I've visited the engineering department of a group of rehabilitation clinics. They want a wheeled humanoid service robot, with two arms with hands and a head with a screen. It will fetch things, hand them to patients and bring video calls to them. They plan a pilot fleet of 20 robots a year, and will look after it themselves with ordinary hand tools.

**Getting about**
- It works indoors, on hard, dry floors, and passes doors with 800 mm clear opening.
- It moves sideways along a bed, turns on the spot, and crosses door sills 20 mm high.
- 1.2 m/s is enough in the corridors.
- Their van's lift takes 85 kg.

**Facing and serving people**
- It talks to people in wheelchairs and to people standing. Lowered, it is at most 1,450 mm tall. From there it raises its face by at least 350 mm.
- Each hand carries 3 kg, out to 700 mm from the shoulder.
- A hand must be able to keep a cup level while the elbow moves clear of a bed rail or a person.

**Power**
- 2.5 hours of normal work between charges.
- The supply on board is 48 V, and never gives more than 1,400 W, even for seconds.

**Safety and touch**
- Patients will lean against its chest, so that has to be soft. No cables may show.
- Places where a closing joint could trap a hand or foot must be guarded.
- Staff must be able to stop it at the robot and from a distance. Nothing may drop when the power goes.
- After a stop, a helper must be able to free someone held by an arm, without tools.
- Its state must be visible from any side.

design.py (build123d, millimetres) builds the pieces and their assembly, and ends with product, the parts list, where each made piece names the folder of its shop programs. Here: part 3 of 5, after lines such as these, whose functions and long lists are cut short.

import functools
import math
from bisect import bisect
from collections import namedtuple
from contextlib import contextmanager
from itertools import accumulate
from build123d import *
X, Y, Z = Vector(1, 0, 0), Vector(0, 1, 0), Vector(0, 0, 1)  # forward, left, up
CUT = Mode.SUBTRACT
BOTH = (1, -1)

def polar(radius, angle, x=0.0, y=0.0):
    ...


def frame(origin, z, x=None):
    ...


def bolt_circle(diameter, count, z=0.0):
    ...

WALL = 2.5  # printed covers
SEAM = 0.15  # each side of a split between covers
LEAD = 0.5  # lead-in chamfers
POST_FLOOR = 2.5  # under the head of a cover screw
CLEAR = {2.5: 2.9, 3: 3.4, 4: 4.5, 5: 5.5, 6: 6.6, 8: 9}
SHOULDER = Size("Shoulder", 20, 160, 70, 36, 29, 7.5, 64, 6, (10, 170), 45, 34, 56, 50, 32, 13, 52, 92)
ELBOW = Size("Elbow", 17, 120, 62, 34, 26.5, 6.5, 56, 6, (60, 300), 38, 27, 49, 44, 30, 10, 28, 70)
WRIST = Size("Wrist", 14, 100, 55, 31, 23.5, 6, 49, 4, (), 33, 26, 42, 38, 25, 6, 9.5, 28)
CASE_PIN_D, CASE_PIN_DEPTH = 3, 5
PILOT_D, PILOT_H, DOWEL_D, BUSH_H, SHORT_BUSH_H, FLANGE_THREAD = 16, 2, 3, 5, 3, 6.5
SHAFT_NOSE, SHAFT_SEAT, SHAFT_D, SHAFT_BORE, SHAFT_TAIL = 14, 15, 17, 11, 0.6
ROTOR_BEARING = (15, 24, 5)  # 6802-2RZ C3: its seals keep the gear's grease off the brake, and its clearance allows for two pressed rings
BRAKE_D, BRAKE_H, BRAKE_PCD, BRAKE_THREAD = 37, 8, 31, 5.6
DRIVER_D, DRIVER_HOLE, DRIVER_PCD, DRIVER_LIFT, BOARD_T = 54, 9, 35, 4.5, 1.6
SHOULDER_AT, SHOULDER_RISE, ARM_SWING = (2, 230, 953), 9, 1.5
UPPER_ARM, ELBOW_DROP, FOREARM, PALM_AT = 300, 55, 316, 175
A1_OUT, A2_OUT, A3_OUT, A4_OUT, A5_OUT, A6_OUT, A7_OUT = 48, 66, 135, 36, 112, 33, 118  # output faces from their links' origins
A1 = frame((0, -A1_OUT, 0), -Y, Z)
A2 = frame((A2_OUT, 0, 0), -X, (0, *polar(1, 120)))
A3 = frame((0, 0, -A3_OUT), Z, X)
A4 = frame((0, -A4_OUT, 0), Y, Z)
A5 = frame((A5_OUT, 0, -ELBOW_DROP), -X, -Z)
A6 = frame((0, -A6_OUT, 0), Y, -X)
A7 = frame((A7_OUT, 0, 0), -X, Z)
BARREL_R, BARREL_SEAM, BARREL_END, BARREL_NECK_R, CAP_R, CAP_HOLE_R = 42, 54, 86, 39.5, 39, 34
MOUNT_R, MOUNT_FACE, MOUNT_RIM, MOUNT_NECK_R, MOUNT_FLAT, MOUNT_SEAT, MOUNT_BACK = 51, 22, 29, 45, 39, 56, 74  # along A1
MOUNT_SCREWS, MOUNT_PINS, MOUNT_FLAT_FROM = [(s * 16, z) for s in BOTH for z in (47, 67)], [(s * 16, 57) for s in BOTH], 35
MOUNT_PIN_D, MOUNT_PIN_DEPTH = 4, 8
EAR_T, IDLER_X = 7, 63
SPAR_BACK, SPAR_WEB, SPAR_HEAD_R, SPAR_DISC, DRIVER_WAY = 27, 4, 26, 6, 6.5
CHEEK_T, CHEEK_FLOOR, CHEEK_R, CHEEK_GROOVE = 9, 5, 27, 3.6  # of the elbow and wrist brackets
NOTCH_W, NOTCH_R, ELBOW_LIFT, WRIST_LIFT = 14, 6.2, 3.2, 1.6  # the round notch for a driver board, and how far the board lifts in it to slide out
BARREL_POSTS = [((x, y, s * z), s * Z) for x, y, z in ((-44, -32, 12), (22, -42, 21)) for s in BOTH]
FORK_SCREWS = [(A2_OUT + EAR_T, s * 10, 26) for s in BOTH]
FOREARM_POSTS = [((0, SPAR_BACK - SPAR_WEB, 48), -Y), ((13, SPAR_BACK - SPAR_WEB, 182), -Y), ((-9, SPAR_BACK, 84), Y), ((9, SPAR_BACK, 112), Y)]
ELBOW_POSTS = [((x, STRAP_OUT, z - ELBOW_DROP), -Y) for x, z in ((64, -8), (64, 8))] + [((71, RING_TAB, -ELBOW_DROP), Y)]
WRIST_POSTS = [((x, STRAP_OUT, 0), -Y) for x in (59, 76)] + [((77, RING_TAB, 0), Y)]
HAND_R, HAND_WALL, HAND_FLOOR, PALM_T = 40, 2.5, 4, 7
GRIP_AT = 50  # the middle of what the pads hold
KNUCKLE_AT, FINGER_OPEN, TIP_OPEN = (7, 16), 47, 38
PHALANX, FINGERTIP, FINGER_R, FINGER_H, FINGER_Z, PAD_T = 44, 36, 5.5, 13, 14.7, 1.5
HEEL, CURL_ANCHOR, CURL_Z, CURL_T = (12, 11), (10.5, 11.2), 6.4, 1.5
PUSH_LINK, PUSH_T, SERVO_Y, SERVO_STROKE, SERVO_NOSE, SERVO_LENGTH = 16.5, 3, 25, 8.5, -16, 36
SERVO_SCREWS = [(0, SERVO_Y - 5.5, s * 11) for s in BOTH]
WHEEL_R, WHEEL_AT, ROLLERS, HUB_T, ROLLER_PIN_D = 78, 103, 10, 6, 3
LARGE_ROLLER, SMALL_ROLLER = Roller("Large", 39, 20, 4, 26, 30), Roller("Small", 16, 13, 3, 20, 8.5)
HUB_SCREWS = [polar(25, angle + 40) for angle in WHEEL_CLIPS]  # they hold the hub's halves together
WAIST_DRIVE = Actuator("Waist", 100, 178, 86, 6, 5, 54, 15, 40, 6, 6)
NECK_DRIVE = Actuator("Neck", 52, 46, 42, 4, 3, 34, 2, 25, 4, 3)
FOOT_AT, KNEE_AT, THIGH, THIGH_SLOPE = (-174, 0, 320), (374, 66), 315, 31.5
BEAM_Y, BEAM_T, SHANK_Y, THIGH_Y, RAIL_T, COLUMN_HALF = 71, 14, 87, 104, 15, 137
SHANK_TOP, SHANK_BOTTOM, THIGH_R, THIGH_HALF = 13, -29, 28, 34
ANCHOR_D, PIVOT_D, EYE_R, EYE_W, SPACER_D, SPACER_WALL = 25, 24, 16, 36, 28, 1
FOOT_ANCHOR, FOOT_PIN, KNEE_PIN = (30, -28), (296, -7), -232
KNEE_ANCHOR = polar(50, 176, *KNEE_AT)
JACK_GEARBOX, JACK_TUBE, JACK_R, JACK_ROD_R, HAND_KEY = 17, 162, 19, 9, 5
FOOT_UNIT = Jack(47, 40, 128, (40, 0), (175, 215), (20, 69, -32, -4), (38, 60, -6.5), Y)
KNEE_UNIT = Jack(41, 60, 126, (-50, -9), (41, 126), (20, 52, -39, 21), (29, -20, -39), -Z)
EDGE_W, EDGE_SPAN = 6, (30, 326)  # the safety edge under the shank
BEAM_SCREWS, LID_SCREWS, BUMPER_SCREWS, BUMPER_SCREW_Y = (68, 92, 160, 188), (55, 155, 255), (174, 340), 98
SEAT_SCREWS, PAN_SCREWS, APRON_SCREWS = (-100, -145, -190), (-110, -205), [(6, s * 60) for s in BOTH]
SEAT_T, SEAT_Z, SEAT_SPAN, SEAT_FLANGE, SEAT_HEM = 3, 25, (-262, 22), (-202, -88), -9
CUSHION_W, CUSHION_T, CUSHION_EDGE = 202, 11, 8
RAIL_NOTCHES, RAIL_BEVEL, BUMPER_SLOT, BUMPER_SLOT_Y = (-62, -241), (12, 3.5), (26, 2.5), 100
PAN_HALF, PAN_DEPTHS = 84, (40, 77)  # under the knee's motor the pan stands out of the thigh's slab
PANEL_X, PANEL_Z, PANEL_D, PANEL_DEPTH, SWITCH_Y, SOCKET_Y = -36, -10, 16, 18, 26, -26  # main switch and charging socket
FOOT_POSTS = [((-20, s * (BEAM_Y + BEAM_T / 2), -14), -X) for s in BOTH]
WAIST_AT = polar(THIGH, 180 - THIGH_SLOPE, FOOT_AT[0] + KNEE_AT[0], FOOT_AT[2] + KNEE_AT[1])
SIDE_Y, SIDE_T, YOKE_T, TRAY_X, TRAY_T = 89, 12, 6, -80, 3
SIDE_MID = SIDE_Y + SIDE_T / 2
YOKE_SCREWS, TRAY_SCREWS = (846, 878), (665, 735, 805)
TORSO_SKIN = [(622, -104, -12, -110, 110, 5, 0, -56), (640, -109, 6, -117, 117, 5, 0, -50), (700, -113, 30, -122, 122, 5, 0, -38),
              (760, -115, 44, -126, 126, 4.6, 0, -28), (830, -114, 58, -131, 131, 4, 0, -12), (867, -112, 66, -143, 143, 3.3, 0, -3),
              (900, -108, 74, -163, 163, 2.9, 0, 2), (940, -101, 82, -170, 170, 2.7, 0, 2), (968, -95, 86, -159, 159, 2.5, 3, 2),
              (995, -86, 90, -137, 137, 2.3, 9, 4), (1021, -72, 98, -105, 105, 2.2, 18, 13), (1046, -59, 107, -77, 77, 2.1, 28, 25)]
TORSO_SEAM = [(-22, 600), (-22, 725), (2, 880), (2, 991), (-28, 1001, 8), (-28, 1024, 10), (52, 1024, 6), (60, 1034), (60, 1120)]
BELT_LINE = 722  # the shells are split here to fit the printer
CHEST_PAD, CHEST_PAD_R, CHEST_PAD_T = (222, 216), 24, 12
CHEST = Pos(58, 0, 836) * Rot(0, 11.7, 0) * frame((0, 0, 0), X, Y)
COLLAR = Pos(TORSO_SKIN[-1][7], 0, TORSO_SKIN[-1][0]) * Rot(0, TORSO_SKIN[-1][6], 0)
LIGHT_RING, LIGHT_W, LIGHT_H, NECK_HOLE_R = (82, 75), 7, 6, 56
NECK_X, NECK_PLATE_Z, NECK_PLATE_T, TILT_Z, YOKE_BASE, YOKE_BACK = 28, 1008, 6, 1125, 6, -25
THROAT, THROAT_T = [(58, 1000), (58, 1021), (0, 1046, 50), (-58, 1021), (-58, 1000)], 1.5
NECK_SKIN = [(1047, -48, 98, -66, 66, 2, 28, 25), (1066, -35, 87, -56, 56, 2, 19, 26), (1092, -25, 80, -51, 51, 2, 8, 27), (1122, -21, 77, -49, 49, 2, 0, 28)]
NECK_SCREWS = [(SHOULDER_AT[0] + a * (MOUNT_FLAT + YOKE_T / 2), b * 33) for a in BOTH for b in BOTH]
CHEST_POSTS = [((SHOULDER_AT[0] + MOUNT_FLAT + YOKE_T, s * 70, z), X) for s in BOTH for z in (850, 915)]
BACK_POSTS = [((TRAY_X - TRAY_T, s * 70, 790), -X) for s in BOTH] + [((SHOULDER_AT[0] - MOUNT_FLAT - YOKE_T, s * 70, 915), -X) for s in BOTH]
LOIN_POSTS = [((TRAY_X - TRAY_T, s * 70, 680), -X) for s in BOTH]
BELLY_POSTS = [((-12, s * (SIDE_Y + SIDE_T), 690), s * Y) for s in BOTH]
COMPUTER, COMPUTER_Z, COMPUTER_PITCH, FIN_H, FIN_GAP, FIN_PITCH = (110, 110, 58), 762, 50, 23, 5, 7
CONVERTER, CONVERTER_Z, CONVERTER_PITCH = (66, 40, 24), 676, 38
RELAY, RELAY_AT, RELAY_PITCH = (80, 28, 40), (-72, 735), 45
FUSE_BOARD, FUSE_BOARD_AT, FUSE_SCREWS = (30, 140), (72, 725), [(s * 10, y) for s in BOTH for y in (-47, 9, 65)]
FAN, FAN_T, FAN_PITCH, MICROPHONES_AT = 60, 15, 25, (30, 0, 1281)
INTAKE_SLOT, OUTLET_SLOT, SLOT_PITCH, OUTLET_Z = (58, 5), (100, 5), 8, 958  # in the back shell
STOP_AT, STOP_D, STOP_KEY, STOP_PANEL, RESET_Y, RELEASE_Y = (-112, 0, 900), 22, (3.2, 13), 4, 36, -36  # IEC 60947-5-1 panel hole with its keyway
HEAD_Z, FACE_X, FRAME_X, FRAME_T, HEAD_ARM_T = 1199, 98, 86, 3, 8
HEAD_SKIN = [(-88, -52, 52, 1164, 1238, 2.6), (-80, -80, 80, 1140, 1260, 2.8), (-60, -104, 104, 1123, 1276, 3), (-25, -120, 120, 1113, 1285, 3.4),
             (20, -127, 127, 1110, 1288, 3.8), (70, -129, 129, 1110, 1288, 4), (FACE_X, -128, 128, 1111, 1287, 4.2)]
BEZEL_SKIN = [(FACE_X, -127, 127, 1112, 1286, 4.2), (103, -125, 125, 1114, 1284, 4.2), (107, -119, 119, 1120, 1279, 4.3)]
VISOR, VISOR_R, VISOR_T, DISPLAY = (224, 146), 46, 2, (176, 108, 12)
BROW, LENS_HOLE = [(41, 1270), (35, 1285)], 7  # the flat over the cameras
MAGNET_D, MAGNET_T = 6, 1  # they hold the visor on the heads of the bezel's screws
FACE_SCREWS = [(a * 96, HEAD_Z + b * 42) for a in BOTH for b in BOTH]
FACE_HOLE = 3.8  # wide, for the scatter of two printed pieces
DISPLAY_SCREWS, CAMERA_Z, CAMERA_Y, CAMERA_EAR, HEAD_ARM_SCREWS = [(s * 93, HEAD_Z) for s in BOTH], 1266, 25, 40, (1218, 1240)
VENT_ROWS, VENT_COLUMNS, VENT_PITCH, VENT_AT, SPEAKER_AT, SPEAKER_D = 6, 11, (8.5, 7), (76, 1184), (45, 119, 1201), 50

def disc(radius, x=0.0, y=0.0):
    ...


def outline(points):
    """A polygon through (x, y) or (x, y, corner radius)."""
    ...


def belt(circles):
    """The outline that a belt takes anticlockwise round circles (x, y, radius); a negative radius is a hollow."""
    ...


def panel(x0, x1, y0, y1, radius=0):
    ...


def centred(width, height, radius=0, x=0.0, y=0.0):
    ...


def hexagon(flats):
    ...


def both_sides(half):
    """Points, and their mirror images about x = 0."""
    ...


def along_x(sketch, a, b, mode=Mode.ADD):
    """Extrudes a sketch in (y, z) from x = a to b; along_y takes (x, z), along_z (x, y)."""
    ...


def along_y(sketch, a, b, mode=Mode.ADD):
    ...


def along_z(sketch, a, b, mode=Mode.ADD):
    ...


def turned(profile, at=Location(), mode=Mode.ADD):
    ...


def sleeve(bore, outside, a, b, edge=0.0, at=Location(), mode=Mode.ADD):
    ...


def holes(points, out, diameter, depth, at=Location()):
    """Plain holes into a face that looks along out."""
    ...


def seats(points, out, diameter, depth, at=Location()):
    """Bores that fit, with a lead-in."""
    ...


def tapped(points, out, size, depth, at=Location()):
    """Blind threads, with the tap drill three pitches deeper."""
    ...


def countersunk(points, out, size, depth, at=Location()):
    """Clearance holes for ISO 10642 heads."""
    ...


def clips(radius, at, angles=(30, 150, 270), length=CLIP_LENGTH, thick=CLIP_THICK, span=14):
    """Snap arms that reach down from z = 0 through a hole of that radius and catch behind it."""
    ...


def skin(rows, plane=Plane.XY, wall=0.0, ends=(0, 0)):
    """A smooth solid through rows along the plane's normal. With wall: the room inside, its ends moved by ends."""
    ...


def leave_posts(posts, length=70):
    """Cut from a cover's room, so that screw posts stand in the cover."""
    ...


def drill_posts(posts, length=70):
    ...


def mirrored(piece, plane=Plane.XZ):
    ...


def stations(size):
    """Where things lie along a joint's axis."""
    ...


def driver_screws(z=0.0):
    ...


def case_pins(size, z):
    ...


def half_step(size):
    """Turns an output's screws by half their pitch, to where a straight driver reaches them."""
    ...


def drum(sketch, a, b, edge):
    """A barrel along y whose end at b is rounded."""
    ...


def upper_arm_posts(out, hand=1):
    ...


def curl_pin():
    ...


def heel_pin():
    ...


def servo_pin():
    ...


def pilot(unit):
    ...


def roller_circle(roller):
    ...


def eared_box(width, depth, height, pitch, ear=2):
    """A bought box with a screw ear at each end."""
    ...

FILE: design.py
def make_lift_actuator_case(unit):
    """Rear eye at the origin; gearbox with the hand drive's hexagon socket, screw tube, motor and driver."""
    (y, z), half, wall = unit.motor_at, unit.frame / 2, JACK_R + 0.5
    left = unit.driver_section[1] if unit.driver_span[0] == unit.gearbox else y + half
    with BuildPart() as part:
        along_y(belt([(0, 0, EYE_R), (JACK_GEARBOX + 1, -EYE_R, 0), (JACK_GEARBOX + 1, EYE_R, 0)]), -EYE_W / 2, EYE_W / 2)
        along_x(panel(min(y - half, -wall), left, z - half, z + half, 4), JACK_GEARBOX, unit.gearbox)
        along_x(disc(JACK_R), unit.gearbox, JACK_TUBE)
        along_x(centred(unit.frame, unit.frame, 4, y, z), unit.gearbox, unit.gearbox + unit.motor)
        along_x(panel(*unit.driver_section, 4), *unit.driver_span)
        holes([(0, EYE_W / 2, 0)], Y, ANCHOR_D + 0.05, EYE_W)
        holes([(JACK_TUBE, 0, 0)], X, 2 * JACK_ROD_R + 0.1, 20)
        holes([(JACK_TUBE - 18, 0, 0)], X, 30.1, 108)
        extrude(frame(unit.key_at, unit.key_way) * hexagon(HAND_KEY), 6, dir=-unit.key_way, mode=CUT)
    return part.part


def key_hole(unit, at, diameter):
    """Lets a hexagon key through to an actuator's hand drive."""
    holes([unit.key_at], -unit.key_way, diameter, COLUMN_HALF, at)


def jack_lengths():
    """Between the eyes of the foot's actuator, and of the knee's."""
    return math.dist(FOOT_PIN, FOOT_ANCHOR), math.dist(polar(KNEE_PIN, -THIGH_SLOPE, *KNEE_AT), KNEE_ANCHOR)


def make_lift_actuator_rod(length, nut):
    with BuildPart() as part:
        along_x(disc(15), nut, nut + 22)
        along_x(disc(JACK_ROD_R), nut, length - 13)
        sleeve(ANCHOR_D + 0.05, 2 * EYE_R, -EYE_W / 2, EYE_W / 2, at=frame((length, 0, 0), Y))
    return part.part


# ======== Column covers
def make_foot_cover():
    """Wraps the foot axis; its cheeks run forward beside the shank."""
    half, back, hem = 125, -38, 12

    def side(inset):
        return outline([(back + inset, -31 + inset, hem - inset), (74 + inset, -31 + inset), (74 + inset, 17 - inset), (40, 18 - inset, 30), (16, 30 - inset, 30), (back + 6 + inset, 30 - inset, 14 - inset)])

    with BuildPart() as room:
        along_y(side(WALL), -half + WALL, half - WALL)
        fillet([e for f in room.faces().filter_by(Axis.Y) for e in f.edges() if e.center().X < 70 and e.center().Z > -33], 3.5)
        leave_posts(FOOT_POSTS)
    with BuildPart() as part:
        along_y(side(0), -half, half)
        fillet([e for f in part.faces().filter_by(Axis.Y) for e in f.edges() if e.center().X < 70 and e.center().Z > -30.5], 6)
        add(room.part, mode=CUT)
        along_z(panel(-14, 80, -THIGH_Y, THIGH_Y), 0, 40, CUT)
        along_z(panel(back + hem, 80, -half + WALL, half - WALL), -40, -22, CUT)  # open below; the back wall turns under at its full thickness
        drill_posts(FOOT_POSTS)
        for y in (SWITCH_Y, SOCKET_Y):
            along_x(disc(PANEL_D / 2 + 3.5, y, PANEL_Z), PANEL_X - 4, PANEL_X + 8, CUT)
            sleeve(PANEL_D + 0.3, PANEL_D + 10, 0, WALL, at=frame((PANEL_X, y, PANEL_Z), X))
    return part.part


def make_panel_fitting(mouth):
    with BuildPart() as part:
        turned([(0, -PANEL_DEPTH), (6.5, -PANEL_DEPTH), (6.5, -10), (PANEL_D / 2, -10), (PANEL_D / 2, 0), (9.5, 0), (9.5, 1.5, LEAD), (6, 1.5), (6, 1.5 - mouth), (0, 1.5 - mouth)])
    return part.part


def make_panel_nut():
    with BuildPart() as part:
        along_z(outline([polar(11, 60 * k) for k in range(6)]), 0, 3)
        holes([(0, 0, 0)], -Z, PANEL_D, 3)
    return part.part


def make_shank_bumper():
    """The white band round the lower slab, with a locating tab on each side."""
    rear, front, top, bottom, rail = 77, 412, SHANK_TOP + 3, SHANK_BOTTOM - 3, SHANK_Y + RAIL_T + 0.5
    edge = SHANK_Y + EDGE_W + 0.3

    def slab(inset, floor):
        def plan(z, nose):
            half = COLUMN_HALF - inset
            return Pos(0, 0, z) * outline([(rear + inset, -half, 9 - inset), (nose - inset, -half, 24 - inset), (nose - inset, half, 24 - inset), (rear + inset, half, 9 - inset)])

        with BuildPart() as body:
            loft([plan(bottom + floor, front - 8), plan(top - inset, front)], ruled=True)
            fillet([e for f in body.faces().filter_by(Axis.Z) for e in f.edges()], 6 - inset)
            along_y(panel(rear + inset, 2 * front, bottom + floor, top - inset, 16 - inset), -COLUMN_HALF, COLUMN_HALF, Mode.INTERSECT)
        return body.part

    with BuildPart() as part:
        add(slab(0, 0))
        for s in BOTH:
            along_y(outline([(93, top - 1), (111, top - 1), (109, top + 22, 3), (95, top + 22, 3)]), s * 110, s * 120)
        add(slab(WALL, 3), mode=CUT)
        along_z(panel(rear - 10, front - 9, -rail, rail, 3), SHANK_BOTTOM, top + 1, CUT)
        for s in BOTH:
            along_x(centred(*BUMPER_SLOT, 1, s * BUMPER_SLOT_Y, SHANK_BOTTOM + BUMPER_SLOT[1] / 2), front - 16, front, CUT)
        along_z(panel(EDGE_SPAN[1] - EDGE_W, EDGE_SPAN[1] + EDGE_W, 0.5 - SHANK_Y, SHANK_Y - 0.5), SHANK_BOTTOM, SHANK_BOTTOM + 3)  # backs the safety edge
        along_z(panel(rear - 10, EDGE_SPAN[1] + 0.3, -edge, edge, 2), bottom - 1, SHANK_BOTTOM, CUT)
        key_hole(FOOT_UNIT, SHANK_AT.inverse() * FOOT_JACK, 8.5)
        countersunk([(x, s * BUMPER_SCREW_Y, bottom) for x in BUMPER_SCREWS for s in BOTH], -Z, 3, 3)
    return part.part


def make_shank_lid():
    with BuildPart() as part:
        along_z(panel(36, 275, -SHANK_Y - RAIL_T, SHANK_Y + RAIL_T, 3), 0, SEAT_T)
        countersunk([(x, s * (SHANK_Y + RAIL_T / 2), SEAT_T) for x in LID_SCREWS for s in BOTH], Z, 3, SEAT_T)
    return part.part


def make_thigh_deck():
    """Carries the cushion; a flange is folded down inside each rail"""
    inner, under = THIGH_Y - SEAT_T, SEAT_Z - SEAT_T
    fold = [(inner - SEAT_T - 2, under), (inner, under, SEAT_T), (inner, SEAT_HEM), (THIGH_Y, SEAT_HEM), (THIGH_Y, SEAT_Z, 2 * SEAT_T), (inner - SEAT_T - 2, SEAT_Z)]
    with BuildPart() as part:
        along_z(panel(*SEAT_SPAN, -fold[0][0], fold[0][0], 3), under, SEAT_Z)
        for s in BOTH:
            along_x(outline([(s * p[0], *p[1:]) for p in fold]), *SEAT_FLANGE)
            holes([(x, s * THIGH_Y, 0) for x in SEAT_SCREWS], s * Y, 4, SEAT_T)
        countersunk([(x, y, SEAT_Z) for x, y in APRON_SCREWS], Z, 3, SEAT_T)
    return part.part


def make_knee_apron():
    """The cushion's nose and the upright panel under it; it swings in between the shank's rails."""
    edge, under = SEAT_SPAN[1] + 0.3, SEAT_Z - SEAT_T
    with BuildPart() as part:
        along_y(outline([(42.5, -16.5), (25, 12), (25, under), (0, under), (0, 16), (19.5, 16), (40.5, -18)]), 1.5 - SHANK_Y, SHANK_Y - 1.5)
        along_y(outline([(edge, 11), (THIGH_HALF, 11, 5), (THIGH_HALF, SEAT_Z), (edge, SEAT_Z)]), -CUSHION_W / 2, CUSHION_W / 2)
        holes([(x, y, under) for x, y in APRON_SCREWS], Z, 4, 6)
    return part.part


def cushion(sketch, thick):
    with BuildPart() as part:
        along_z(sketch, 0, thick)
        fillet(part.faces().sort_by(Axis.Z)[-1].edges(), CUSHION_EDGE)
    return part.part


def make_thigh_cushion():
    return cushion(panel(SEAT_SPAN[0], THIGH_HALF, -CUSHION_W / 2, CUSHION_W / 2, 10), CUSHION_T)


def make_thigh_pan():
    rear, front, lip = SEAT_SPAN[0], SEAT_FLANGE[1], THIGH_Y + RAIL_T - 1

    def belly(inset):
        return outline([(front + inset, -THIGH_R + inset), (rear + 6 + inset, -THIGH_R + inset), (rear + 6 + inset, inset - PAN_DEPTHS[0], 4), (front + inset, 0.8 * inset - PAN_DEPTHS[1])])

    with BuildPart() as part:
        along_z(panel(rear, front, -lip, lip, 4), -THIGH_R - 3, -THIGH_R)
        along_y(belly(0), -PAN_HALF, PAN_HALF)
        along_y(belly(WALL), WALL - PAN_HALF, PAN_HALF - WALL, CUT)
        key_hole(KNEE_UNIT, THIGH_AT.inverse() * KNEE_JACK, 11)
        holes([(x, s * (THIGH_Y + RAIL_T / 2), -THIGH_R) for x in PAN_SCREWS for s in BOTH], Z, CLEAR[3], 3)
    return part.part


def make_left_thigh_rail_cover():
    def slab(inset, start):
        return drum(panel(-THIGH - 32 + inset, 32 - inset, -THIGH_HALF + inset, THIGH_HALF - inset, 15 - inset), start, COLUMN_HALF - inset, 7 - inset)

    crest = THIGH_Y + RAIL_BEVEL[0]
    with BuildPart() as part:
        add(slab(0, THIGH_Y))
        add(slab(3, THIGH_Y - 1), mode=CUT)
        along_x(panel(THIGH_Y, crest, THIGH_R + 0.5, THIGH_HALF - 3), -THIGH - 25, 25)
        along_x(outline([(THIGH_Y, THIGH_HALF - RAIL_BEVEL[1]), (crest, THIGH_HALF), (THIGH_Y, THIGH_HALF)]), -THIGH - 32, 32, CUT)
        for x in RAIL_NOTCHES:
            along_z(panel(x - 7, x + 7, THIGH_Y - 3, COLUMN_HALF - 8, 2), THIGH_R, THIGH_HALF, CUT)
            along_z(panel(x, x + 20, THIGH_Y - 3, crest - 2, 2), THIGH_R, THIGH_HALF, CUT)
        countersunk([(x, THIGH_Y + RAIL_T / 2, -THIGH_HALF) for x in PAN_SCREWS], -Z, 3, 3)
    return part.part


def make_right_thigh_rail_cover():
    return mirrored(make_left_thigh_rail_cover())


# ======== Torso frame and what it carries
def yoke_faces():
    return [SHOULDER_AT[0] + s * MOUNT_FLAT for s in BOTH]


def make_torso_side():
    """Both are alike; y = 0 is the plate's middle."""
    (front, rear), side, (x, z) = yoke_faces(), SIDE_T / 2, WAIST_AT
    with BuildPart() as part:
        along_y(belt([(x, z, WAIST_DRIVE.d / 2 + 2), (4, 612, -20), (-10, 700, 24), (front - 10, 832, 10), (front - 3, 887, 3), (rear + 3, 887, 3), (rear - 8, 824, -8),
                      (TRAY_X + 3, 813, 3), (TRAY_X - 40, 635, -40)]), -side, side)
        along_y(outline([(-62, 705, 9), (-6, 705, 9), (14, 798, 9), (-62, 798, 9)]), -side, side, CUT)
        holes([(x, side, z)], Y, WAIST_DRIVE.flange + 2, SIDE_T)
        for s in BOTH:
            countersunk([(x + a, s * side, z + b) for a, b, _ in bolt_circle(WAIST_DRIVE.pcd, WAIST_DRIVE.count)], s * Y, WAIST_DRIVE.screw, SIDE_T)
        tapped([(front, 0, height) for height in YOKE_SCREWS], X, 5, 12)
        tapped([(rear, 0, height) for height in YOKE_SCREWS], -X, 5, 12)
        tapped([(TRAY_X, 0, height) for height in TRAY_SCREWS], -X, 4, 8.5)
        holes([(BELLY_POSTS[0][0][0], side, BELLY_POSTS[0][0][2])], Y, 3, SIDE_T)
    return part.part


def shoulder_mount_at(side):
    x, y, z = SHOULDER_AT
    return Pos(x, side * y, z) * Rot(side * SHOULDER_RISE, 0, 0)


def on_mounts(points):
    """(y, z) of points on the flats of both shoulder mounts."""
    return both_sides([tuple((shoulder_mount_at(1) * A1 * Pos(x, 0, z)).position)[1:] for x, z in points])


def yoke_screws():
    """(y, z) of the screws into the shoulder mounts and the torso sides."""
    return on_mounts(MOUNT_SCREWS) + both_sides([(SIDE_MID, z) for z in YOKE_SCREWS])


def make_yoke_plate():
    """Front and rear are alike; x = 0 is the plate's middle."""
    side = YOKE_T / 2
    with BuildPart() as part:
        along_x(outline(both_sides([(102, 837, 6), (102, 895, 12), (149.5, 919, 7), (143, 960, 7), (42, NECK_PLATE_Z, 5)])), -side, side)
        along_x(outline(both_sides([(52, 862, 12), (52, 975, 12)])), -side, side, CUT)
        holes([(side, y, z) for y, z in yoke_screws()], X, CLEAR[5], YOKE_T)
        countersunk([(side, y, z) for y, z in yoke_screws()], X, 5, YOKE_T)
        holes([(side, y, z) for y, z in on_mounts(MOUNT_PINS)], X, MOUNT_PIN_D, YOKE_T)
        holes([(side, y, z) for (_, y, z), _ in CHEST_POSTS], X, 3, YOKE_T)
        tapped([(0, y, NECK_PLATE_Z) for _, y in NECK_SCREWS[:2]], Z, 3, 7)
    return part.part


def square(pitch, z):
    return [(a * pitch, z + b * pitch) for a in BOTH for b in BOTH]


def make_equipment_tray():
    """Closes the torso frame at the back; drawn flat, x across and y up."""
    with BuildPart() as part:
        along_z(panel(-SIDE_Y - SIDE_T, SIDE_Y + SIDE_T, 650, 820, 5), 0, TRAY_T)
        holes([(0, COMPUTER_Z, 0)], -Z, FAN - 4, TRAY_T)
        holes([(s * SIDE_MID, z, 0) for s in BOTH for z in TRAY_SCREWS] + [(y, z, 0) for y, z in square(COMPUTER_PITCH, COMPUTER_Z)], -Z, CLEAR[4], TRAY_T)
        threads = [(y, z) for (_, y, z), _ in BACK_POSTS[:2] + LOIN_POSTS] + square(FAN_PITCH, COMPUTER_Z)[::3] + [(s * CONVERTER_PITCH, CONVERTER_Z) for s in BOTH]
        threads += [(RELAY_AT[0], RELAY_AT[1] + s * RELAY_PITCH) for s in BOTH] + [(FUSE_BOARD_AT[0] + y, FUSE_BOARD_AT[1] + z) for y, z in FUSE_SCREWS]
        holes([(y, z, 0) for y, z in threads], -Z, 3, TRAY_T)
    return part.part


def make_computer():
    """Stands on its heat sink, whose upright channels take the fan's air; its holes are VESA 100."""
    with BuildPart() as part:
        along_z(centred(*COMPUTER[:2], 5), 0, COMPUTER[2])
        extrude([Pos(k * FIN_PITCH, 0) * centred(FIN_GAP, COMPUTER[1]) for k in range(-6, 7)], FIN_H, dir=Z, mode=CUT)
        along_z(centred(12 * FIN_PITCH, COMPUTER[1]), 0, 4, CUT)  # the air spreads over the fins' tips
        holes([(x, y, 0) for x, y in square(COMPUTER_PITCH, 0)], -Z, 4, 9)
    return part.part


def make_safety_relay():
    return eared_box(*RELAY, RELAY_PITCH)


def make_fuse_board():
    with BuildPart() as part:
        along_z(centred(*FUSE_BOARD, 3), 0, BOARD_T)
        holes([(x, y, 0) for x, y in FUSE_SCREWS], -Z, 3.2, BOARD_T)
    return part.part


def make_converter():
    return eared_box(*CONVERTER, CONVERTER_PITCH)


def make_fan():
    with BuildPart() as part:
        along_z(centred(FAN, FAN, 4), 0, FAN_T)
        holes([(0, 0, 0)], -Z, FAN - 3, FAN_T)
        along_z(disc(13), 0, FAN_T)
        extrude([Rot(0, 0, k * 360 / 7) * Pos(0, 0, 3) * panel(10, FAN / 2 - 1, -1, 1) for k in range(7)], FAN_T - 6, dir=Z)
        holes([(x, y, 0) for x, y in square(FAN_PITCH, 0)], -Z, CLEAR[3], FAN_T)
    return part.part


def make_stop_button():
    with BuildPart() as part:
        turned([(0, -48), (10, -48), (10, -16), (STOP_D / 2, -16), (STOP_D / 2, 0), (15, 0), (15, 5), (9, 5), (9, 11), (19, 11), (19, 19, 4), (0, 19)])
        along_z(panel(0, STOP_KEY[1] - 0.3, 0.2 - STOP_KEY[0] / 2, STOP_KEY[0] / 2 - 0.2), -2, 0)
    return part.part


def make_stop_button_nut():
    with BuildPart() as part:
        sleeve(STOP_D, 29, 0, 5)
    return part.part


# ======== Torso shells
@functools.cache
def torso_shell():
    def pad_seat(grow, a, b, mode):
        sketch = centred(CHEST_PAD[0] + 2 * grow, CHEST_PAD[1] + 2 * grow, CHEST_PAD_R + grow)
        extrude(CHEST * Pos(0, 0, a) * sketch, b - a, dir=CHEST.z_axis.direction, mode=mode)

    def button_panel(inset):
        return belt([(0, stop_z, 20 - inset), (RESET_Y, stop_z, 17 - inset), (0, stop_z, 20 - inset), (RELEASE_Y, stop_z, 17 - inset)])

    def duct(grow):
        return centred(FAN + 2 * grow, FAN + 2 * grow, 4 + grow, y=COMPUTER_Z)

    posts = CHEST_POSTS + BACK_POSTS + LOIN_POSTS + BELLY_POSTS
    sockets = [shoulder_mount_at(s) * Rot(0, 0, 90 - 90 * s) * A1 for s in BOTH]
    stop_x, _, stop_z = STOP_AT
    with BuildPart() as room:
        add(skin(TORSO_SKIN, wall=WALL, ends=(-1, -3.4)))
        pad_seat(4, -WALL, 40, CUT)
        for socket in sockets:
            holes([(0, 0, MOUNT_RIM + 0.3 + WALL)], Z, 200, 40, socket)
        along_x(button_panel(0.5), stop_x, stop_x + 10, CUT)
        along_x(duct(2.6) - duct(0.8), -130, TRAY_X - TRAY_T - FAN_T + 3, CUT)  # the fan draws only outside air
        leave_posts(posts)
    with BuildPart() as part:
        add(skin(TORSO_SKIN))
        pad_seat(3, -32, 3, Mode.ADD)
        pad_seat(0.4, 0, 40, CUT)
        along_x(button_panel(0), stop_x, stop_x + 10)
        for socket in sockets:
            turned([(0, MOUNT_RIM), (MOUNT_R, MOUNT_RIM), (MOUNT_R + 3, MOUNT_RIM + 36), (0, MOUNT_RIM + 36)], socket)
        add(room.part, mode=CUT)
        for socket in sockets:
            holes([(0, 0, MOUNT_RIM + 0.3)], Z, 200, 40, socket)
            holes([(0, 0, MOUNT_SEAT + 1)], Z, 2 * MOUNT_NECK_R + 1, 30, socket)
        extrude(COLLAR * Pos(0, 0, -8) * disc(NECK_HOLE_R), 10, dir=COLLAR.z_axis.direction, mode=CUT)
        for s in BOTH:
            along_x(centred(SIDE_T + 1, 110, 4, s * SIDE_MID, 653), -30, 60, CUT)
        for point, out in BELLY_POSTS:
            sleeve(0, 9, 0, 1, at=frame(point, out))
        for slot, z, count in ((INTAKE_SLOT, COMPUTER_Z, 3), (OUTLET_SLOT, OUTLET_Z, 2)):
            extrude([Plane.YZ.offset(-125) * centred(*slot, 2, y=z + SLOT_PITCH * k) for k in range(-count, count + 1)], 45, dir=X, mode=CUT)
        along_x(button_panel(3), stop_x + STOP_PANEL, stop_x + 14, CUT)
        for hole in (disc(STOP_D / 2 + 0.15, 0, stop_z), panel(-STOP_KEY[0] / 2, STOP_KEY[0] / 2, stop_z, stop_z + STOP_KEY[1]), *(disc(PANEL_D / 2 + 0.15, y, stop_z) for y in (RESET_Y, RELEASE_Y))):
            along_x(hole, stop_x, stop_x + STOP_PANEL, CUT)
        drill_posts(posts)
    return part.part


def torso_quarter(forward, upper):
    far = 200 * forward
    side = outline([*TORSO_SEAM, (far, TORSO_SEAM[-1][1]), (far, TORSO_SEAM[0][1])]).outer_wire().offset_2d(-SEAM)
    with BuildPart() as part:
        add(torso_shell())
        split(bisect_by=Plane.XY.offset(BELT_LINE + upper * SEAM), keep=Keep.TOP if upper > 0 else Keep.BOTTOM)
        along_y(Face(side), -200, 200, Mode.INTERSECT)
    return part.part


def make_chest_shell():
    return torso_quarter(1, 1)


def make_back_shell():
    return torso_quarter(-1, 1)


def make_belly_shell():
    return torso_quarter(1, -1)


def make_loin_shell():
    """With a skirt that closes the gap above the waist drive."""
    (x, z), (hem, back, *_) = WAIST_AT, TORSO_SKIN[0]
    with BuildPart() as part:
        add(torso_quarter(-1, -1))
        along_z(panel(back + 1, x, -50, 50), hem + 1, hem + 1 + WALL)
        along_x(panel(1 - SIDE_Y, SIDE_Y - 1, z + WAIST_DRIVE.d / 2 + 1, hem + 1 + WALL), x - 0.5, x - 0.5 + WALL)
    return part.part


def make_chest_cushion():
    return cushion(centred(*CHEST_PAD, CHEST_PAD_R), CHEST_PAD_T)


# ======== Neck
def oval(grow):
    return Face(Wire([Edge.make_ellipse(LIGHT_RING[0] + grow, LIGHT_RING[1] + grow)]))


def make_neck_sleeve():
    """Snaps into the opening between the chest and back shells."""
    root = 10.5
    with BuildPart() as room:
        add(skin(NECK_SKIN, wall=2, ends=(-1, 1)))
        sleeve(0, 200, -10, root + 2, at=COLLAR, mode=CUT)
    with BuildPart() as part:
        add(skin(NECK_SKIN))
        add(room.part, mode=CUT)
        extrude(COLLAR * oval(-1), 1.5, dir=COLLAR.z_axis.direction)
        holes([(0, 0, -1)], -Z, 2 * NECK_HOLE_R + 1, root + 1, COLLAR)
        holes([(0, 0, 0)], -Z, 2 * NECK_HOLE_R - 5, root + 2.5, COLLAR)
        clips(NECK_HOLE_R, COLLAR * Pos(0, 0, root), (0, 120, 240), root + 3.5, 2, 24)
        holes([(4 - LIGHT_RING[0], 0, 3)], -X, 2.8, 23, COLLAR)  # the light's lead
    return part.part


def make_throat_cover():
    """Carries the chest's line on above the light ring."""
    with BuildPart() as part:
        add(skin(NECK_SKIN, wall=-THROAT_T))
        along_x(outline(THROAT), NECK_X, 120, Mode.INTERSECT)
        split(bisect_by=Plane(COLLAR).offset(1.5))
        add(skin(NECK_SKIN, wall=-0.1), mode=CUT)
    return part.part


def make_light_ring():
    with BuildPart() as part:
        loft([oval(0), Pos(0, 0, LIGHT_H - 2) * oval(0), Pos(0, 0, LIGHT_H) * oval(-1.8)], ruled=True)
        along_z(oval(-LIGHT_W), 0, LIGHT_H, CUT)
        along_z(oval(-2.5), 0, 2.5, CUT)
    return part.part


def make_led_strip():
    with BuildPart() as part:
        along_z(oval(-3), 0, 2)
        along_z(oval(-6.5), 0, 2, CUT)
    return part.part


def make_neck_plate():
    with BuildPart() as part:
        along_z(panel(-43, 56, -38, 38, 5), 0, NECK_PLATE_T)
        holes([(NECK_X, 0, 0), (-18, 0, 0)], -Z, PILOT_D, NECK_PLATE_T)
        countersunk([(NECK_X + x, y, 0) for x, y, _ in bolt_circle(NECK_DRIVE.pcd, NECK_DRIVE.count)], -Z, 3, NECK_PLATE_T)
        holes([(x, y, 0) for x, y in NECK_SCREWS], -Z, CLEAR[3], NECK_PLATE_T)
    return part.part


def neck_top():
    return NECK_PLATE_Z + NECK_PLATE_T + NECK_DRIVE.length + NECK_DRIVE.proud


def make_neck_yoke():  # from the pan drive's output to the back of the tilt drive
    rise, back = TILT_Z - neck_top(), YOKE_BACK - YOKE_BASE
    with BuildPart() as part:
        along_z(belt([(0, 0, 19), (-19, back, 0), (19, back, 0)]), 0, YOKE_BASE)
        along_y(belt([(0, rise, NECK_DRIVE.d / 2), (-19, YOKE_BASE, 0), (19, YOKE_BASE, 0)]), back, YOKE_BACK)
        seats([(0, 0, 0)], -Z, pilot(NECK_DRIVE), YOKE_BASE)
        holes(bolt_circle(NECK_DRIVE.out_pcd, NECK_DRIVE.out_count), -Z, CLEAR[3], YOKE_BASE)
        holes([(0, back, rise)], -Y, 18, YOKE_BASE)
        holes([(x, back, rise + z) for x, z, _ in bolt_circle(NECK_DRIVE.pcd, NECK_DRIVE.count)], -Y, CLEAR[3], YOKE_BASE)
    return part.part


# ======== Head
def head_arm_face():
    return YOKE_BACK + NECK_DRIVE.length + NECK_DRIVE.proud


def make_head_arm():
    face = head_arm_face()
    with BuildPart() as part:
        along_y(belt([(NECK_X, TILT_Z, 17), (65, 1192, -14), (FRAME_X, HEAD_ARM_SCREWS[0] - 10, 0), (FRAME_X, HEAD_ARM_SCREWS[1] + 10, 0), (62, HEAD_ARM_SCREWS[1] + 2, 8),
                      (36, 1215, 10)]), face, face + HEAD_ARM_T)
        seats([(NECK_X, face, TILT_Z)], -Y, pilot(NECK_DRIVE), HEAD_ARM_T)
        holes([(NECK_X + x, face, TILT_Z + z) for x, z, _ in bolt_circle(NECK_DRIVE.out_pcd, NECK_DRIVE.out_count)], -Y, CLEAR[3], HEAD_ARM_T)
        tapped([(FRAME_X, face + HEAD_ARM_T / 2, z) for z in HEAD_ARM_SCREWS], X, 4, 10.5)
    return part.part


def make_head_frame():  # drawn flat, x across and y up
    with BuildPart() as part:
        along_z(outline(both_sides([(103, 1147, 5), (103, 1252, 8), (56, 1276, 8)])), 0, FRAME_T)
        along_z(panel(-70, 10, 1170, 1236, 8), 0, FRAME_T, CUT)
        holes([(0, CAMERA_Z - 2, 0)], -Z, 9, FRAME_T)
        holes([(y, z, 0) for y, z in FACE_SCREWS], -Z, FACE_HOLE, FRAME_T)
        holes([(y, z, 0) for y, z in DISPLAY_SCREWS] + [(s * CAMERA_EAR, CAMERA_Z, 0) for s in BOTH], -Z, 3, FRAME_T)
        countersunk([(head_arm_face() + HEAD_ARM_T / 2, z, FRAME_T) for z in HEAD_ARM_SCREWS], Z, 4, FRAME_T)
    return part.part


def make_head_shell():
    x, y, z = SPEAKER_AT
    with BuildPart() as ridge:
        along_y(outline([(-32, 1270), (FACE_X - 3, 1270), (FACE_X - 3, 1289), (-26, 1299)]), -43, 43)
        fillet([e for e in ridge.edges() if e.center().Z > 1271], 6)
    with BuildPart() as room:
        add(skin(HEAD_SKIN, Plane.YZ, WALL, (WALL, 1)))
        for screw_y, screw_z in FACE_SCREWS:
            along_x(centred(50, 12, 5, screw_y + math.copysign(19, screw_y), screw_z), FRAME_X - 10, FRAME_X, CUT)
        for s in BOTH:
            sleeve(SPEAKER_D - 6, SPEAKER_D, 0, 15, at=frame((x, s * y, z), s * Y), mode=CUT)
        holes([MICROPHONES_AT], -Z, 56, 15)
    vents = [Plane.XZ * disc(2 - column / 10, VENT_AT[0] - (column + row % 2 / 2) * VENT_PITCH[0], VENT_AT[1] + row * VENT_PITCH[1])
             for row in range(VENT_ROWS) for column in range(VENT_COLUMNS - row % 2)]
    with BuildPart() as part:
        add(skin(HEAD_SKIN, Plane.YZ))
        add(ridge.part)
        add(room.part, mode=CUT)
        along_z(panel(NECK_X - 90, NECK_X + 64, -52, 52, 35), 1100, 1140, CUT)
        extrude(vents, 140, both=True, mode=CUT)
        holes([(screw_x + MICROPHONES_AT[0], screw_y, MICROPHONES_AT[2]) for screw_x, screw_y, _ in bolt_circle(40, 4)], -Z, 2, 20)
        holes([(FRAME_X, *screw) for screw in FACE_SCREWS], X, 4, 8)
    return part.part


def make_bezel():
    front, seat = BEZEL_SKIN[-1][0], BEZEL_SKIN[-1][0] - VISOR_T
    with BuildPart() as part:
        add(skin(BEZEL_SKIN, Plane.YZ))
        along_x(outline(both_sides(BROW)), FACE_X, front)
        for y, z in FACE_SCREWS:
            along_x(disc(4.5, y, z), FRAME_X + FRAME_T, FACE_X + 1)
        along_x(centred(VISOR[0] + 0.6, VISOR[1] + 0.6, VISOR_R + 0.3, y=HEAD_Z), seat, front + 1, CUT)
        along_x(centred(DISPLAY[0] + 2, DISPLAY[1] + 2, 3, y=HEAD_Z), FACE_X - 1, front, CUT)
        holes([(seat, s * CAMERA_Y, CAMERA_Z) for s in BOTH], X, 9, 8)
        holes([(seat, y, z) for y, z in FACE_SCREWS], X, MAGNET_D + 1, MAGNET_T)
        countersunk([(seat - MAGNET_T, y, z) for y, z in FACE_SCREWS], X, 3, 20)
        holes([(seat, y, z) for y, z in FACE_SCREWS], X, FACE_HOLE, 21)
    return part.part


def make_visor_magnet():
    with BuildPart() as part:
        along_z(disc(MAGNET_D / 2), 0, MAGNET_T)
    return part.part


def make_visor():
    with BuildPart() as part:
        along_z(centred(*VISOR, VISOR_R), 0, VISOR_T)
        holes([(s * CAMERA_Y, CAMERA_Z - HEAD_Z, 0) for s in BOTH], -Z, LENS_HOLE, VISOR_T)
    return part.part


def make_display():
    return eared_box(*DISPLAY, DISPLAY_SCREWS[0][0])


def make_stereo_camera():
    with BuildPart() as part:
        add(eared_box(68, 14, 8, CAMERA_EAR))
        for s in BOTH:
            along_z(disc(4, s * CAMERA_Y), 8, 15)
    return part.part


def make_speaker():
    with BuildPart() as part:
        turned([(0, 5), (8, 5), (SPEAKER_D / 2 - 4, 0), (SPEAKER_D / 2, 0), (SPEAKER_D / 2, 3), (13, 10), (13, 17), (0, 17)])
    return part.part


def make_microphone_array():
    with BuildPart() as part:
        along_z(disc(26), -4, 0)
    return part.part


# ======== Standard parts
def make_screw(standard, size, length):
    """The origin is where the head bears; the shank points to -z."""
    shank = [(0, -length), (size / 2, -length, 0.12 * size)]
    head, height = {"ISO4762": ({2.5: 4.5, 3: 5.5, 4: 7, 5: 8.5, 6: 10}.get(size, 0) / 2, size), "ISO7380": ({3: 5.7, 4: 7.6, 5: 9.5, 6: 10.5}.get(size, 0) / 2, 0.55 * size),
                    "ISO10642": (1.12 * size, 0), "TAPPING": (2.75, 2.4)}[standard]
    with BuildPart() as part:
        if height:
            turned([*shank, (size / 2, 0), (head, 0), (head, height, 0.1 * size if standard == "ISO4762" else 0.4 * size), (0, height)])
        else:
            turned([*shank, (size / 2, size / 2 - head), (head, 0), (0, 0)])
        along_z(outline([polar(0.42 * size, 60 * k) for k in range(6)]), height - 0.4 * size, height, CUT)
    return part.part


def make_dowel(diameter, length):
    with BuildPart() as part:
        turned([(0, 0), (diameter / 2, 0, diameter / 10), (diameter / 2, length, diameter / 10), (0, length)])
    return part.part


def make_spring_pin(diameter, length):  # as it sits in its hole, with the slot closed
    with BuildPart() as part:
        turned([(0.3 * diameter, 0), (diameter / 2, 0, diameter / 10), (diameter / 2, length, diameter / 10), (0.3 * diameter, length)])
    return part.part


def make_insert():
    with BuildPart() as part:
        sleeve(3, 4, -4, 0)
    return part.part

def make_bearing_ring(bearing, outer):  # the row of balls is a rib in the outer ring, in the inner ring's groove
    bore, outside, width = bearing
    race, balls = (bore + share * (outside - bore) for share in (0.32, 0.16))
    with BuildPart() as part:
        if outer:
            sleeve(race + 0.1, outside, 0, width, 0.3)
            sleeve(balls + 0.1, race + 1, 0.3 * width, 0.7 * width)
        else:
            sleeve(bore, race, 0, width, 0.3)
            sleeve(balls, race + 1, 0.3 * width - 0.05, 0.7 * width + 0.05, mode=CUT)
    return part.part


# ======== Assembly: where each copy lies, what it moves with, and how it goes in
PLACES, BODIES, GROUPS = {}, {"hub": []}, [[]]
JOINS, JOINTS, LOOPS, COUPLES, SPRINGS, DRIVES, TOOLS, CABLES, WHEELS = ([] for _ in range(9))
HOME, TRAVEL = Location(), 100


def spot(at, point=(0, 0, 0)):
    return list((at * Pos(*point)).position)


def heading(at, way):
    return list(((at * Pos(*way)).position - at.position).normalized())


def copy(piece, body, at, **joins):
    """Places a copy; joins name the copies that it is pressed, glued or snapped to."""
    PLACES.setdefault(piece, []).append(at)
    name = f"{piece}-{len(PLACES[piece])}"
    BODIES.setdefault(body, []).append(name)
    JOINS.extend([name, other, how] for how, others in joins.items() for other in ([others] if isinstance(others, str) else others))
    return name


def step(names, at, way, travel=None):
    GROUPS[-1].append({"put": names, "from": heading(at, way), "travel": travel or TRAVEL})
    return names


def steps_along(names, at, path):
    GROUPS[-1].append({"put": names, "path": [[v * move.length for v in heading(at, move)] for move in path]})


def put(piece, body, at, way=Z, travel=None, **joins):
    return step([copy(piece, body, at, **joins)], at, way, travel)[0]


def screws(piece, body, at, points, out=Z, then=None, **joins):
    """Then: the way out of a hollow that they lie in."""
    names, travel = [copy(piece, body, at * frame(point, out), **joins) for point in points], int(piece.partition("x")[2] or 5) + 5
    steps_along(names, at, [out * travel, then]) if then else step(names, at, out, travel)


def post_screws(body, at, posts, piece="Cap screw M3x8", well=25):
    for point, out in posts:
        screws(piece, body, at, [Vector(point) + out * POST_FLOOR], out, out * well)


@contextmanager
def group(name, at, way, travel=None, path=None):
    """What is built aside, then goes in as one."""
    GROUPS.append([])
    yield
    steps = GROUPS.pop()
    GROUPS[-1].append({"group": name, "steps": steps})
    if path:
        steps_along(["@" + name], at, path)
    else:
        step(["@" + name], at, way, travel)


def hinge(name, on, moves, at, axis=Y, span=None, point=(0, 0, 0), kind="hinge"):
    JOINTS.append({"name": name, "type": kind, "on": on, "moves": moves, "at": spot(at, point), "axis": heading(at, axis), **({"range": list(span)} if span else {})})


def loop(a, b, at, axis=Y, point=(0, 0, 0)):
    LOOPS.append({"between": [a, b], "at": spot(at, point), "axis": heading(at, axis)})


def drive(joint, by, rated, peak, speed, brake=True):
    DRIVES.append({"joint": joint, "by": by, "rated": rated, "peak": peak, "speed": speed, "brake": brake})


def bearing(name, at, way, housing, outer_body, inner_body, travel=None):
    """Fits a bearing, pressed into its housing if one is named, and gives its inner ring."""
    return step([copy(f"{name} inner ring", inner_body, at), copy(f"{name} outer ring", outer_body, at, press=housing)], at, way, travel)[0]


def actuator(unit, case_body, output_body, at, way=Z, output_at=None):
    return step([copy(f"{unit.name} drive case", case_body, at), copy(f"{unit.name} drive output", output_body, output_at or at)], at, way)


def aimed(at, start, end):
    """A frame at start, in the xz plane, whose x points to end."""
    return at * Pos(start[0], 0, start[1]) * Rot(0, -math.degrees(math.atan2(end[1] - start[1], end[0] - start[0])), 0)


def fit_arm_joint(name, size, on, moves, at, span, speed, axis=Z, output_at=None, screws_way=None, board_way=None):
    """Builds a joint from its housing forward, and bolts it into its bracket's ring."""
    z, kind, rotor, output_at = stations(size), size.name, name + " rotor", output_at or at
    with group(name + " unit", at, -Z):
        housing = put(f"{kind} motor housing", on, at)
        put("Wave washer", on, at * Pos(0, 0, z.rear + ROTOR_BEARING[2]), -Z)
        rear = bearing("Rotor bearing", at * Pos(0, 0, z.rear), -Z, [], on, rotor)  # slides in its seat, so that the washer preloads both
        stator = put(f"{kind} stator", on, at, -Z, glue=housing)
        with group(rotor + " shaft", at, -Z):
            shaft = put(f"{kind} rotor shaft", rotor, at, press=rear)
            magnets = put(f"{kind} rotor", rotor, at, glue=shaft)
            put("Tube bush", rotor, at * Pos(0, 0, z.back + SHAFT_TAIL), press=shaft)
        brake, brake_at = "Wrist brake" if size is WRIST else "Brake", at * Pos(0, 0, z.brake)
        with group(name + " brake seat", at, -Z):
            seat = put(f"{kind} brake seat", on, at)
            JOINS.append([shaft, bearing("Rotor bearing", at * Pos(0, 0, z.front), Z, seat, on, rotor), "press"])
            step([copy(f"{brake} magnet", on, brake_at), copy(f"{brake} disc", rotor, brake_at)], at, Z)
            screws("Countersunk screw M3x12", on, at, bolt_circle(BRAKE_PCD, 2, z.pilot), -Z)
        # The wave generator slides on to the nose's flats and up to its shoulder by hand; retaining compound keeps it there
        with group(name + " gear", at, -Z):
            case, output, cam = step([copy(f"{kind} circular spline", on, at), copy(f"{kind} flexspline", moves, output_at), copy(f"{kind} wave generator", rotor, at, glue=shaft)], at, -Z)
            tube = put(f"{kind} wire tube", moves, output_at, glue=output)  # the bush centres it while the glue sets
        put("Motor encoder ring", rotor, at * Pos(0, 0, z.back), glue=shaft)
        put("Output encoder ring", moves, at * Pos(0, 0, z.back), glue=tube)
        if size.body > DRIVER_D:
            fit_driver(size, on, at)
    if size.pins:
        screws("Spring pin 3x35", on, at, case_pins(size, z.ring + CASE_PIN_DEPTH), -Z, screws_way, press=case)
    screws("Cap screw M3x35", on, at, bolt_circle(size.pcd, size.count, z.heads), -Z, screws_way)
    if size.body < DRIVER_D:
        fit_driver(size, on, at, board_way)
    hinge(name, on, moves, at, axis, span)
    hinge(rotor, on, rotor, at, axis, point=(0, 0, z.motor))
    COUPLES.append({"follows": rotor, "drive": name, "ratio": -size.ratio, "between": [cam, output], "unit": True})
    drive(name, [stator, magnets], size.rated, size.peak, speed)


def fit_driver(size, body, at, way=None):
    board = stations(size).board
    driver = copy("Joint driver board", body, at * Pos(0, 0, board))
    steps_along([driver], at, [*(way or []), Z * TRAVEL])
    screws("Cap screw M2.5x6", body, at, driver_screws(board + BOARD_T))
    put("Cable clip", body, at * Pos(0, 0, board + BOARD_T), travel=10, glue=driver)


def flange_screws(size, body, at, thick, bracket, then=None, bush="Cable bush"):
    """Bolts the bracket that was put on last to a joint's output, and lines its cable hole."""
    screws(bush, body, at, [(0, 0, -PILOT_H - 0.3)], -Z, then, glue=f"{bracket}-{len(PLACES[bracket])}")
    screws("Cap screw M4x12" if thick > 5 else "Cap screw M4x10", body, at, bolt_circle(size.out_pcd, size.count, -thick), -Z, then)


def out_of_channel(size):
    return Vector(*polar(45, -90 - 180 / size.count))


def arm_frames(side):
    """The links' frames; those shared by both arms are turned half round on the right."""
    flip = 90 - 90 * side
    hang = shoulder_mount_at(side) * Rot(0, -ARM_SWING, 0)
    shoulder = hang * Rot(0, 0, flip)
    elbow = hang * Pos(0, 0, -UPPER_ARM) * Rot(0, ARM_SWING, 0)
    wrist = elbow * Pos(FOREARM, 0, -ELBOW_DROP) * Rot(flip, 0, 0)
    return shoulder_mount_at(side) * Rot(0, 0, flip), shoulder, shoulder * Pos(0, 0, -UPPER_ARM), elbow, wrist


def forearm_twist_at(side):
    """Clocked so that no socket of its board opens toward the strap."""
    return arm_frames(side)[3] * A5 * Rot(0, 0, -90 * (side > 0))


def fit_arm(side, word):
    mount, shoulder, upper, elbow, wrist = arm_frames(side)
    barrel, fork, upper_arm, crook, forearm, cuff, hand = (f"{word} {link}" for link in ARM_LINKS)
    own, elbow_out, spar_at = word.title(), elbow * Rot(0, 0, 90 - 90 * side) * A4, wrist * Rot(0, -90, 0)
    pitch_out, twist_out = shoulder * A1 * half_step(SHOULDER), shoulder * A3 * half_step(ELBOW)
    forearm_out = spar_at * Pos(0, 0, FOREARM - A5_OUT) * half_step(WRIST)
    fit_arm_joint(f"{word} shoulder pitch", SHOULDER, "torso", barrel, mount * A1, (-170, 170), 79, side * Z, pitch_out)
    with group(barrel + " bracket", shoulder, Y):
        bracket = put("Shoulder bracket", barrel, shoulder)
        idler = bearing("Idler bearing", shoulder * frame((-IDLER_X, 0, 0), X), -Z, bracket, barrel, fork)
    flange_screws(SHOULDER, barrel, pitch_out, SPAR_DISC, "Shoulder bracket")
    fit_arm_joint(f"{word} shoulder roll", SHOULDER, barrel, fork, shoulder * A2, (-8, 135), 79, -Z)  # as far as the fork clears the barrel's neck
    put("Barrel upper shell", barrel, shoulder, Z)
    put("Barrel lower shell", barrel, shoulder, -Z)
    post_screws(barrel, shoulder, BARREL_POSTS)
    with group(fork + " frame", shoulder, -Z, path=[X * (PILOT_H + 0.3), -Z * 90]):
        frame_copy = put("Shoulder fork", fork, shoulder)
        fit_arm_joint(f"{word} upper arm twist", ELBOW, fork, upper_arm, shoulder * A3, (-170, 170), 132, side * Z, twist_out)
    flange_screws(SHOULDER, fork, shoulder * A2, EAR_T, "Shoulder fork")
    put("Idler pin", fork, shoulder * frame((-A2_OUT - EAR_T, 0, 0), X), -Z, press=[frame_copy, idler])
    for s, piece in zip(BOTH, ("Front fork shell", "Rear fork shell")):
        shell, end = put(piece, fork, shoulder, s * X), shoulder * Rot(0, 0, 90 - 90 * s)
        screws("Cap screw M3x8", fork, end * Pos(POST_FLOOR, 0, 0), FORK_SCREWS, X)
        put("Shoulder cap", fork, end * frame((BARREL_END, 0, 0), X, Y), snap=shell)
    put("Upper arm spar", upper_arm, upper, -Z)
    flange_screws(ELBOW, upper_arm, twist_out, SPAR_DISC, "Upper arm spar", out_of_channel(ELBOW))  # driven through the empty ring
    fit_arm_joint(f"{word} elbow", ELBOW, upper_arm, crook, upper * A4, (-124, 65), 132, -side * Z, elbow_out, screws_way=-Z * 60)
    put("Upper arm inner shell", upper_arm, upper, -Y, 70)
    with group(upper_arm + " shell", upper, Y):
        shell = put(f"{own} upper arm outer shell", upper_arm, upper)
        screws("Insert M3", upper_arm, upper, [point for point, _ in upper_arm_posts(1)], -Y, press=shell)  # melted in
    post_screws(upper_arm, upper, upper_arm_posts(-1), "Cap screw M3x12", 45)
    put(f"{own} elbow cover", upper_arm, upper, Y, snap=shell)
    with group(crook + " frame", elbow, -side * Y):
        put(f"{own} elbow bracket", crook, elbow)
        fit_arm_joint(f"{word} forearm twist", WRIST, crook, forearm, forearm_twist_at(side), (-170, 170), 132, side * Z, forearm_out, board_way=[Z * ELBOW_LIFT, (X if side > 0 else Y) * 6.5])
    flange_screws(ELBOW, crook, elbow_out, CHEEK_FLOOR, f"{own} elbow bracket", bush="Short cable bush")
    put(f"{own} elbow inner shell", crook, elbow, -side * Y, 50)
    put(f"{own} elbow outer shell", crook, elbow, side * Y)
    post_screws(crook, elbow, [((x, side * y, z), side * out) for (x, y, z), out in ELBOW_POSTS])
    put("Forearm spar", forearm, spar_at, -Z)
    flange_screws(WRIST, forearm, forearm_out, SPAR_DISC, "Forearm spar", out_of_channel(WRIST))  # driven through the empty ring
    fit_arm_joint(f"{word} wrist bend", WRIST, forearm, cuff, wrist * A6, (-90, 90), 206, -side * Z)
    put("Forearm inner shell", forearm, wrist, -Y, 70)
    shell = put("Forearm outer shell", forearm, wrist, Y)
    post_screws(forearm, spar_at, FOREARM_POSTS, well=60)
    put("Wrist cover", forearm, wrist, Y, snap=shell)
    hand_at = wrist * Rot(-side * SHOULDER_RISE, 0, 0)
    with group(cuff + " frame", wrist, -Y):
        put("Wrist bracket", cuff, wrist)
        fit_arm_joint(f"{word} wrist roll", WRIST, cuff, hand, wrist * A7, (-170, 170), 206, side * Z, hand_at * A7, board_way=[Z * WRIST_LIFT, Y * 6.5])
    flange_screws(WRIST, cuff, wrist * A6, CHEEK_FLOOR, "Wrist bracket", bush="Short cable bush")
    put("Wrist inner shell", cuff, wrist, -Y, 50)
    put("Wrist outer shell", cuff, wrist, Y)
    post_screws(cuff, wrist, WRIST_POSTS)
    put("Hand body", hand, hand_at * A7, -Z)
    flange_screws(WRIST, hand, hand_at * A7, HAND_FLOOR, "Hand body")
    palm_at = hand_at * Pos(PALM_AT, 0, 0)
    with group(hand + " palm", palm_at, X):
        palm = put("Palm", hand, palm_at)
        fit_fingers(f"{word} outer fingers", hand, palm, palm_at)
        fit_fingers(f"{word} inner fingers", hand, palm, palm_at * Rot(180, 0, 0))
    for s in BOTH:
        screws("Button screw M3x8", hand, palm_at, [(-PALM_T / 2, 0, s * HAND_R)], s * Z)
    TOOLS.append({"on": palm, "at": spot(palm_at, (GRIP_AT, 0, 0)), "payload_kg": 3})


def fit_fingers(name, hand, palm, at):
    """Two fingers on one servo; a crossed link curls each tip as they close."""
    def lying(start, end, z):
        return at * Pos(*start, z) * Rot(0, 0, math.degrees(math.atan2(end[1] - start[1], end[0] - start[0])))

    rod, pusher, servo_at, middle = name + " rod", name + " push link", at * Pos(0, SERVO_Y, 0), polar(PHALANX, FINGER_OPEN, *KNUCKLE_AT)
    with group(name + " servo", at, -X, path=[Vector(servo_pin()) - Vector(heel_pin()), -X * 50]):
        servo = step([copy("Finger servo case", hand, servo_at), copy("Finger servo rod", rod, servo_at)], at, Z)
        put("Push link", pusher, lying(servo_pin(), heel_pin(), -PUSH_T / 2), X)
        put("Dowel 3x5", rod, at * Pos(*servo_pin(), -2.5), press=servo[1])
    screws("Countersunk screw M3x12", hand, at, SERVO_SCREWS, X)
    put("Dowel 3x16", hand, at * Pos(*CURL_ANCHOR, -8), press=palm)
    hinge(name, hand, name, at, -Z, (0, 33), (*KNUCKLE_AT, 0))
    fingers = []
    for s, level in zip(BOTH, ("first", "second")):
        tip, curl = f"{name} {level} tip", f"{name} {level} curl link"
        finger_at, tip_at = at * Pos(*KNUCKLE_AT, s * FINGER_Z) * Rot(0, 0, FINGER_OPEN), at * Pos(*middle, s * FINGER_Z) * Rot(0, 0, TIP_OPEN)
        steps_along([copy("Curl link", curl, lying(CURL_ANCHOR, curl_pin(), s * (CURL_Z + CURL_T / 2) - CURL_T / 2))], at, [s * Z * 3, X * 30])
        with group(f"{name} {level} finger", finger_at, X):
            fingers.append(put("Finger", name, finger_at))
            put("Finger pad", name, finger_at * frame((21, -FINGER_R, 0), -Y, X), glue=fingers[-1])
            end = put("Fingertip", tip, tip_at, X)
            put("Finger pad", tip, tip_at * frame((22, -FINGER_R, 0), -Y, X), glue=end)
            put("Dowel 3x12", tip, tip_at * Pos(0, 0, -6), press=end)
        put("Curl pin", tip, at * frame((*curl_pin(), s * (CURL_Z - 0.1)), s * Z), -Z, 6, press=end)
        hinge(tip, name, tip, tip_at, -Z)
        hinge(curl, hand, curl, at, -Z, point=(*CURL_ANCHOR, s * (CURL_Z + CURL_T / 2)))
        loop(curl, tip, at, Z, (*curl_pin(), s * (CURL_Z + CURL_T / 2)))
    put("Dowel 3x50", hand, at * Pos(*KNUCKLE_AT, -25), press=palm)
    put("Dowel 3x40", name, at * Pos(*heel_pin(), -20), press=fingers)
    hinge(rod, hand, rod, servo_at, X, (0, SERVO_STROKE), (-30, 0, 0), "slide")
    hinge(pusher, rod, pusher, at, Z, point=(*servo_pin(), 0))
    loop(pusher, name, at, Z, (*heel_pin(), 0))
    drive(name, servo, 3, 4, 60, brake=False)  # the lead screw locks itself


def fit_wheel(name, at):
    WHEELS.append([name])
    put("Omni wheel hub", name, at * Rot(180, 0, 0))
    for k in range(2 * ROLLERS):
        roller = (SMALL_ROLLER, LARGE_ROLLER)[k % 2]
        roller_at = at * Rot(0, 0, k * 180 / ROLLERS) * frame((roller_circle(roller), 0, 0), Y)
        with group(f"{name} roller {k + 1}", at, Z):
            core = put(f"{roller.name} roller core", name, roller_at)
            WHEELS[-1].append(put(f"{roller.name} omni roller", name, roller_at, overmould=core))
            put(f"Dowel 3x{roller.pin}", name, roller_at * Pos(0, 0, -roller.pin / 2))
    outer_half = put("Omni wheel hub", name, at)
    screws("Cap screw M3x12", name, at, [(x, y, HUB_T) for x, y in HUB_SCREWS])
    return outer_half
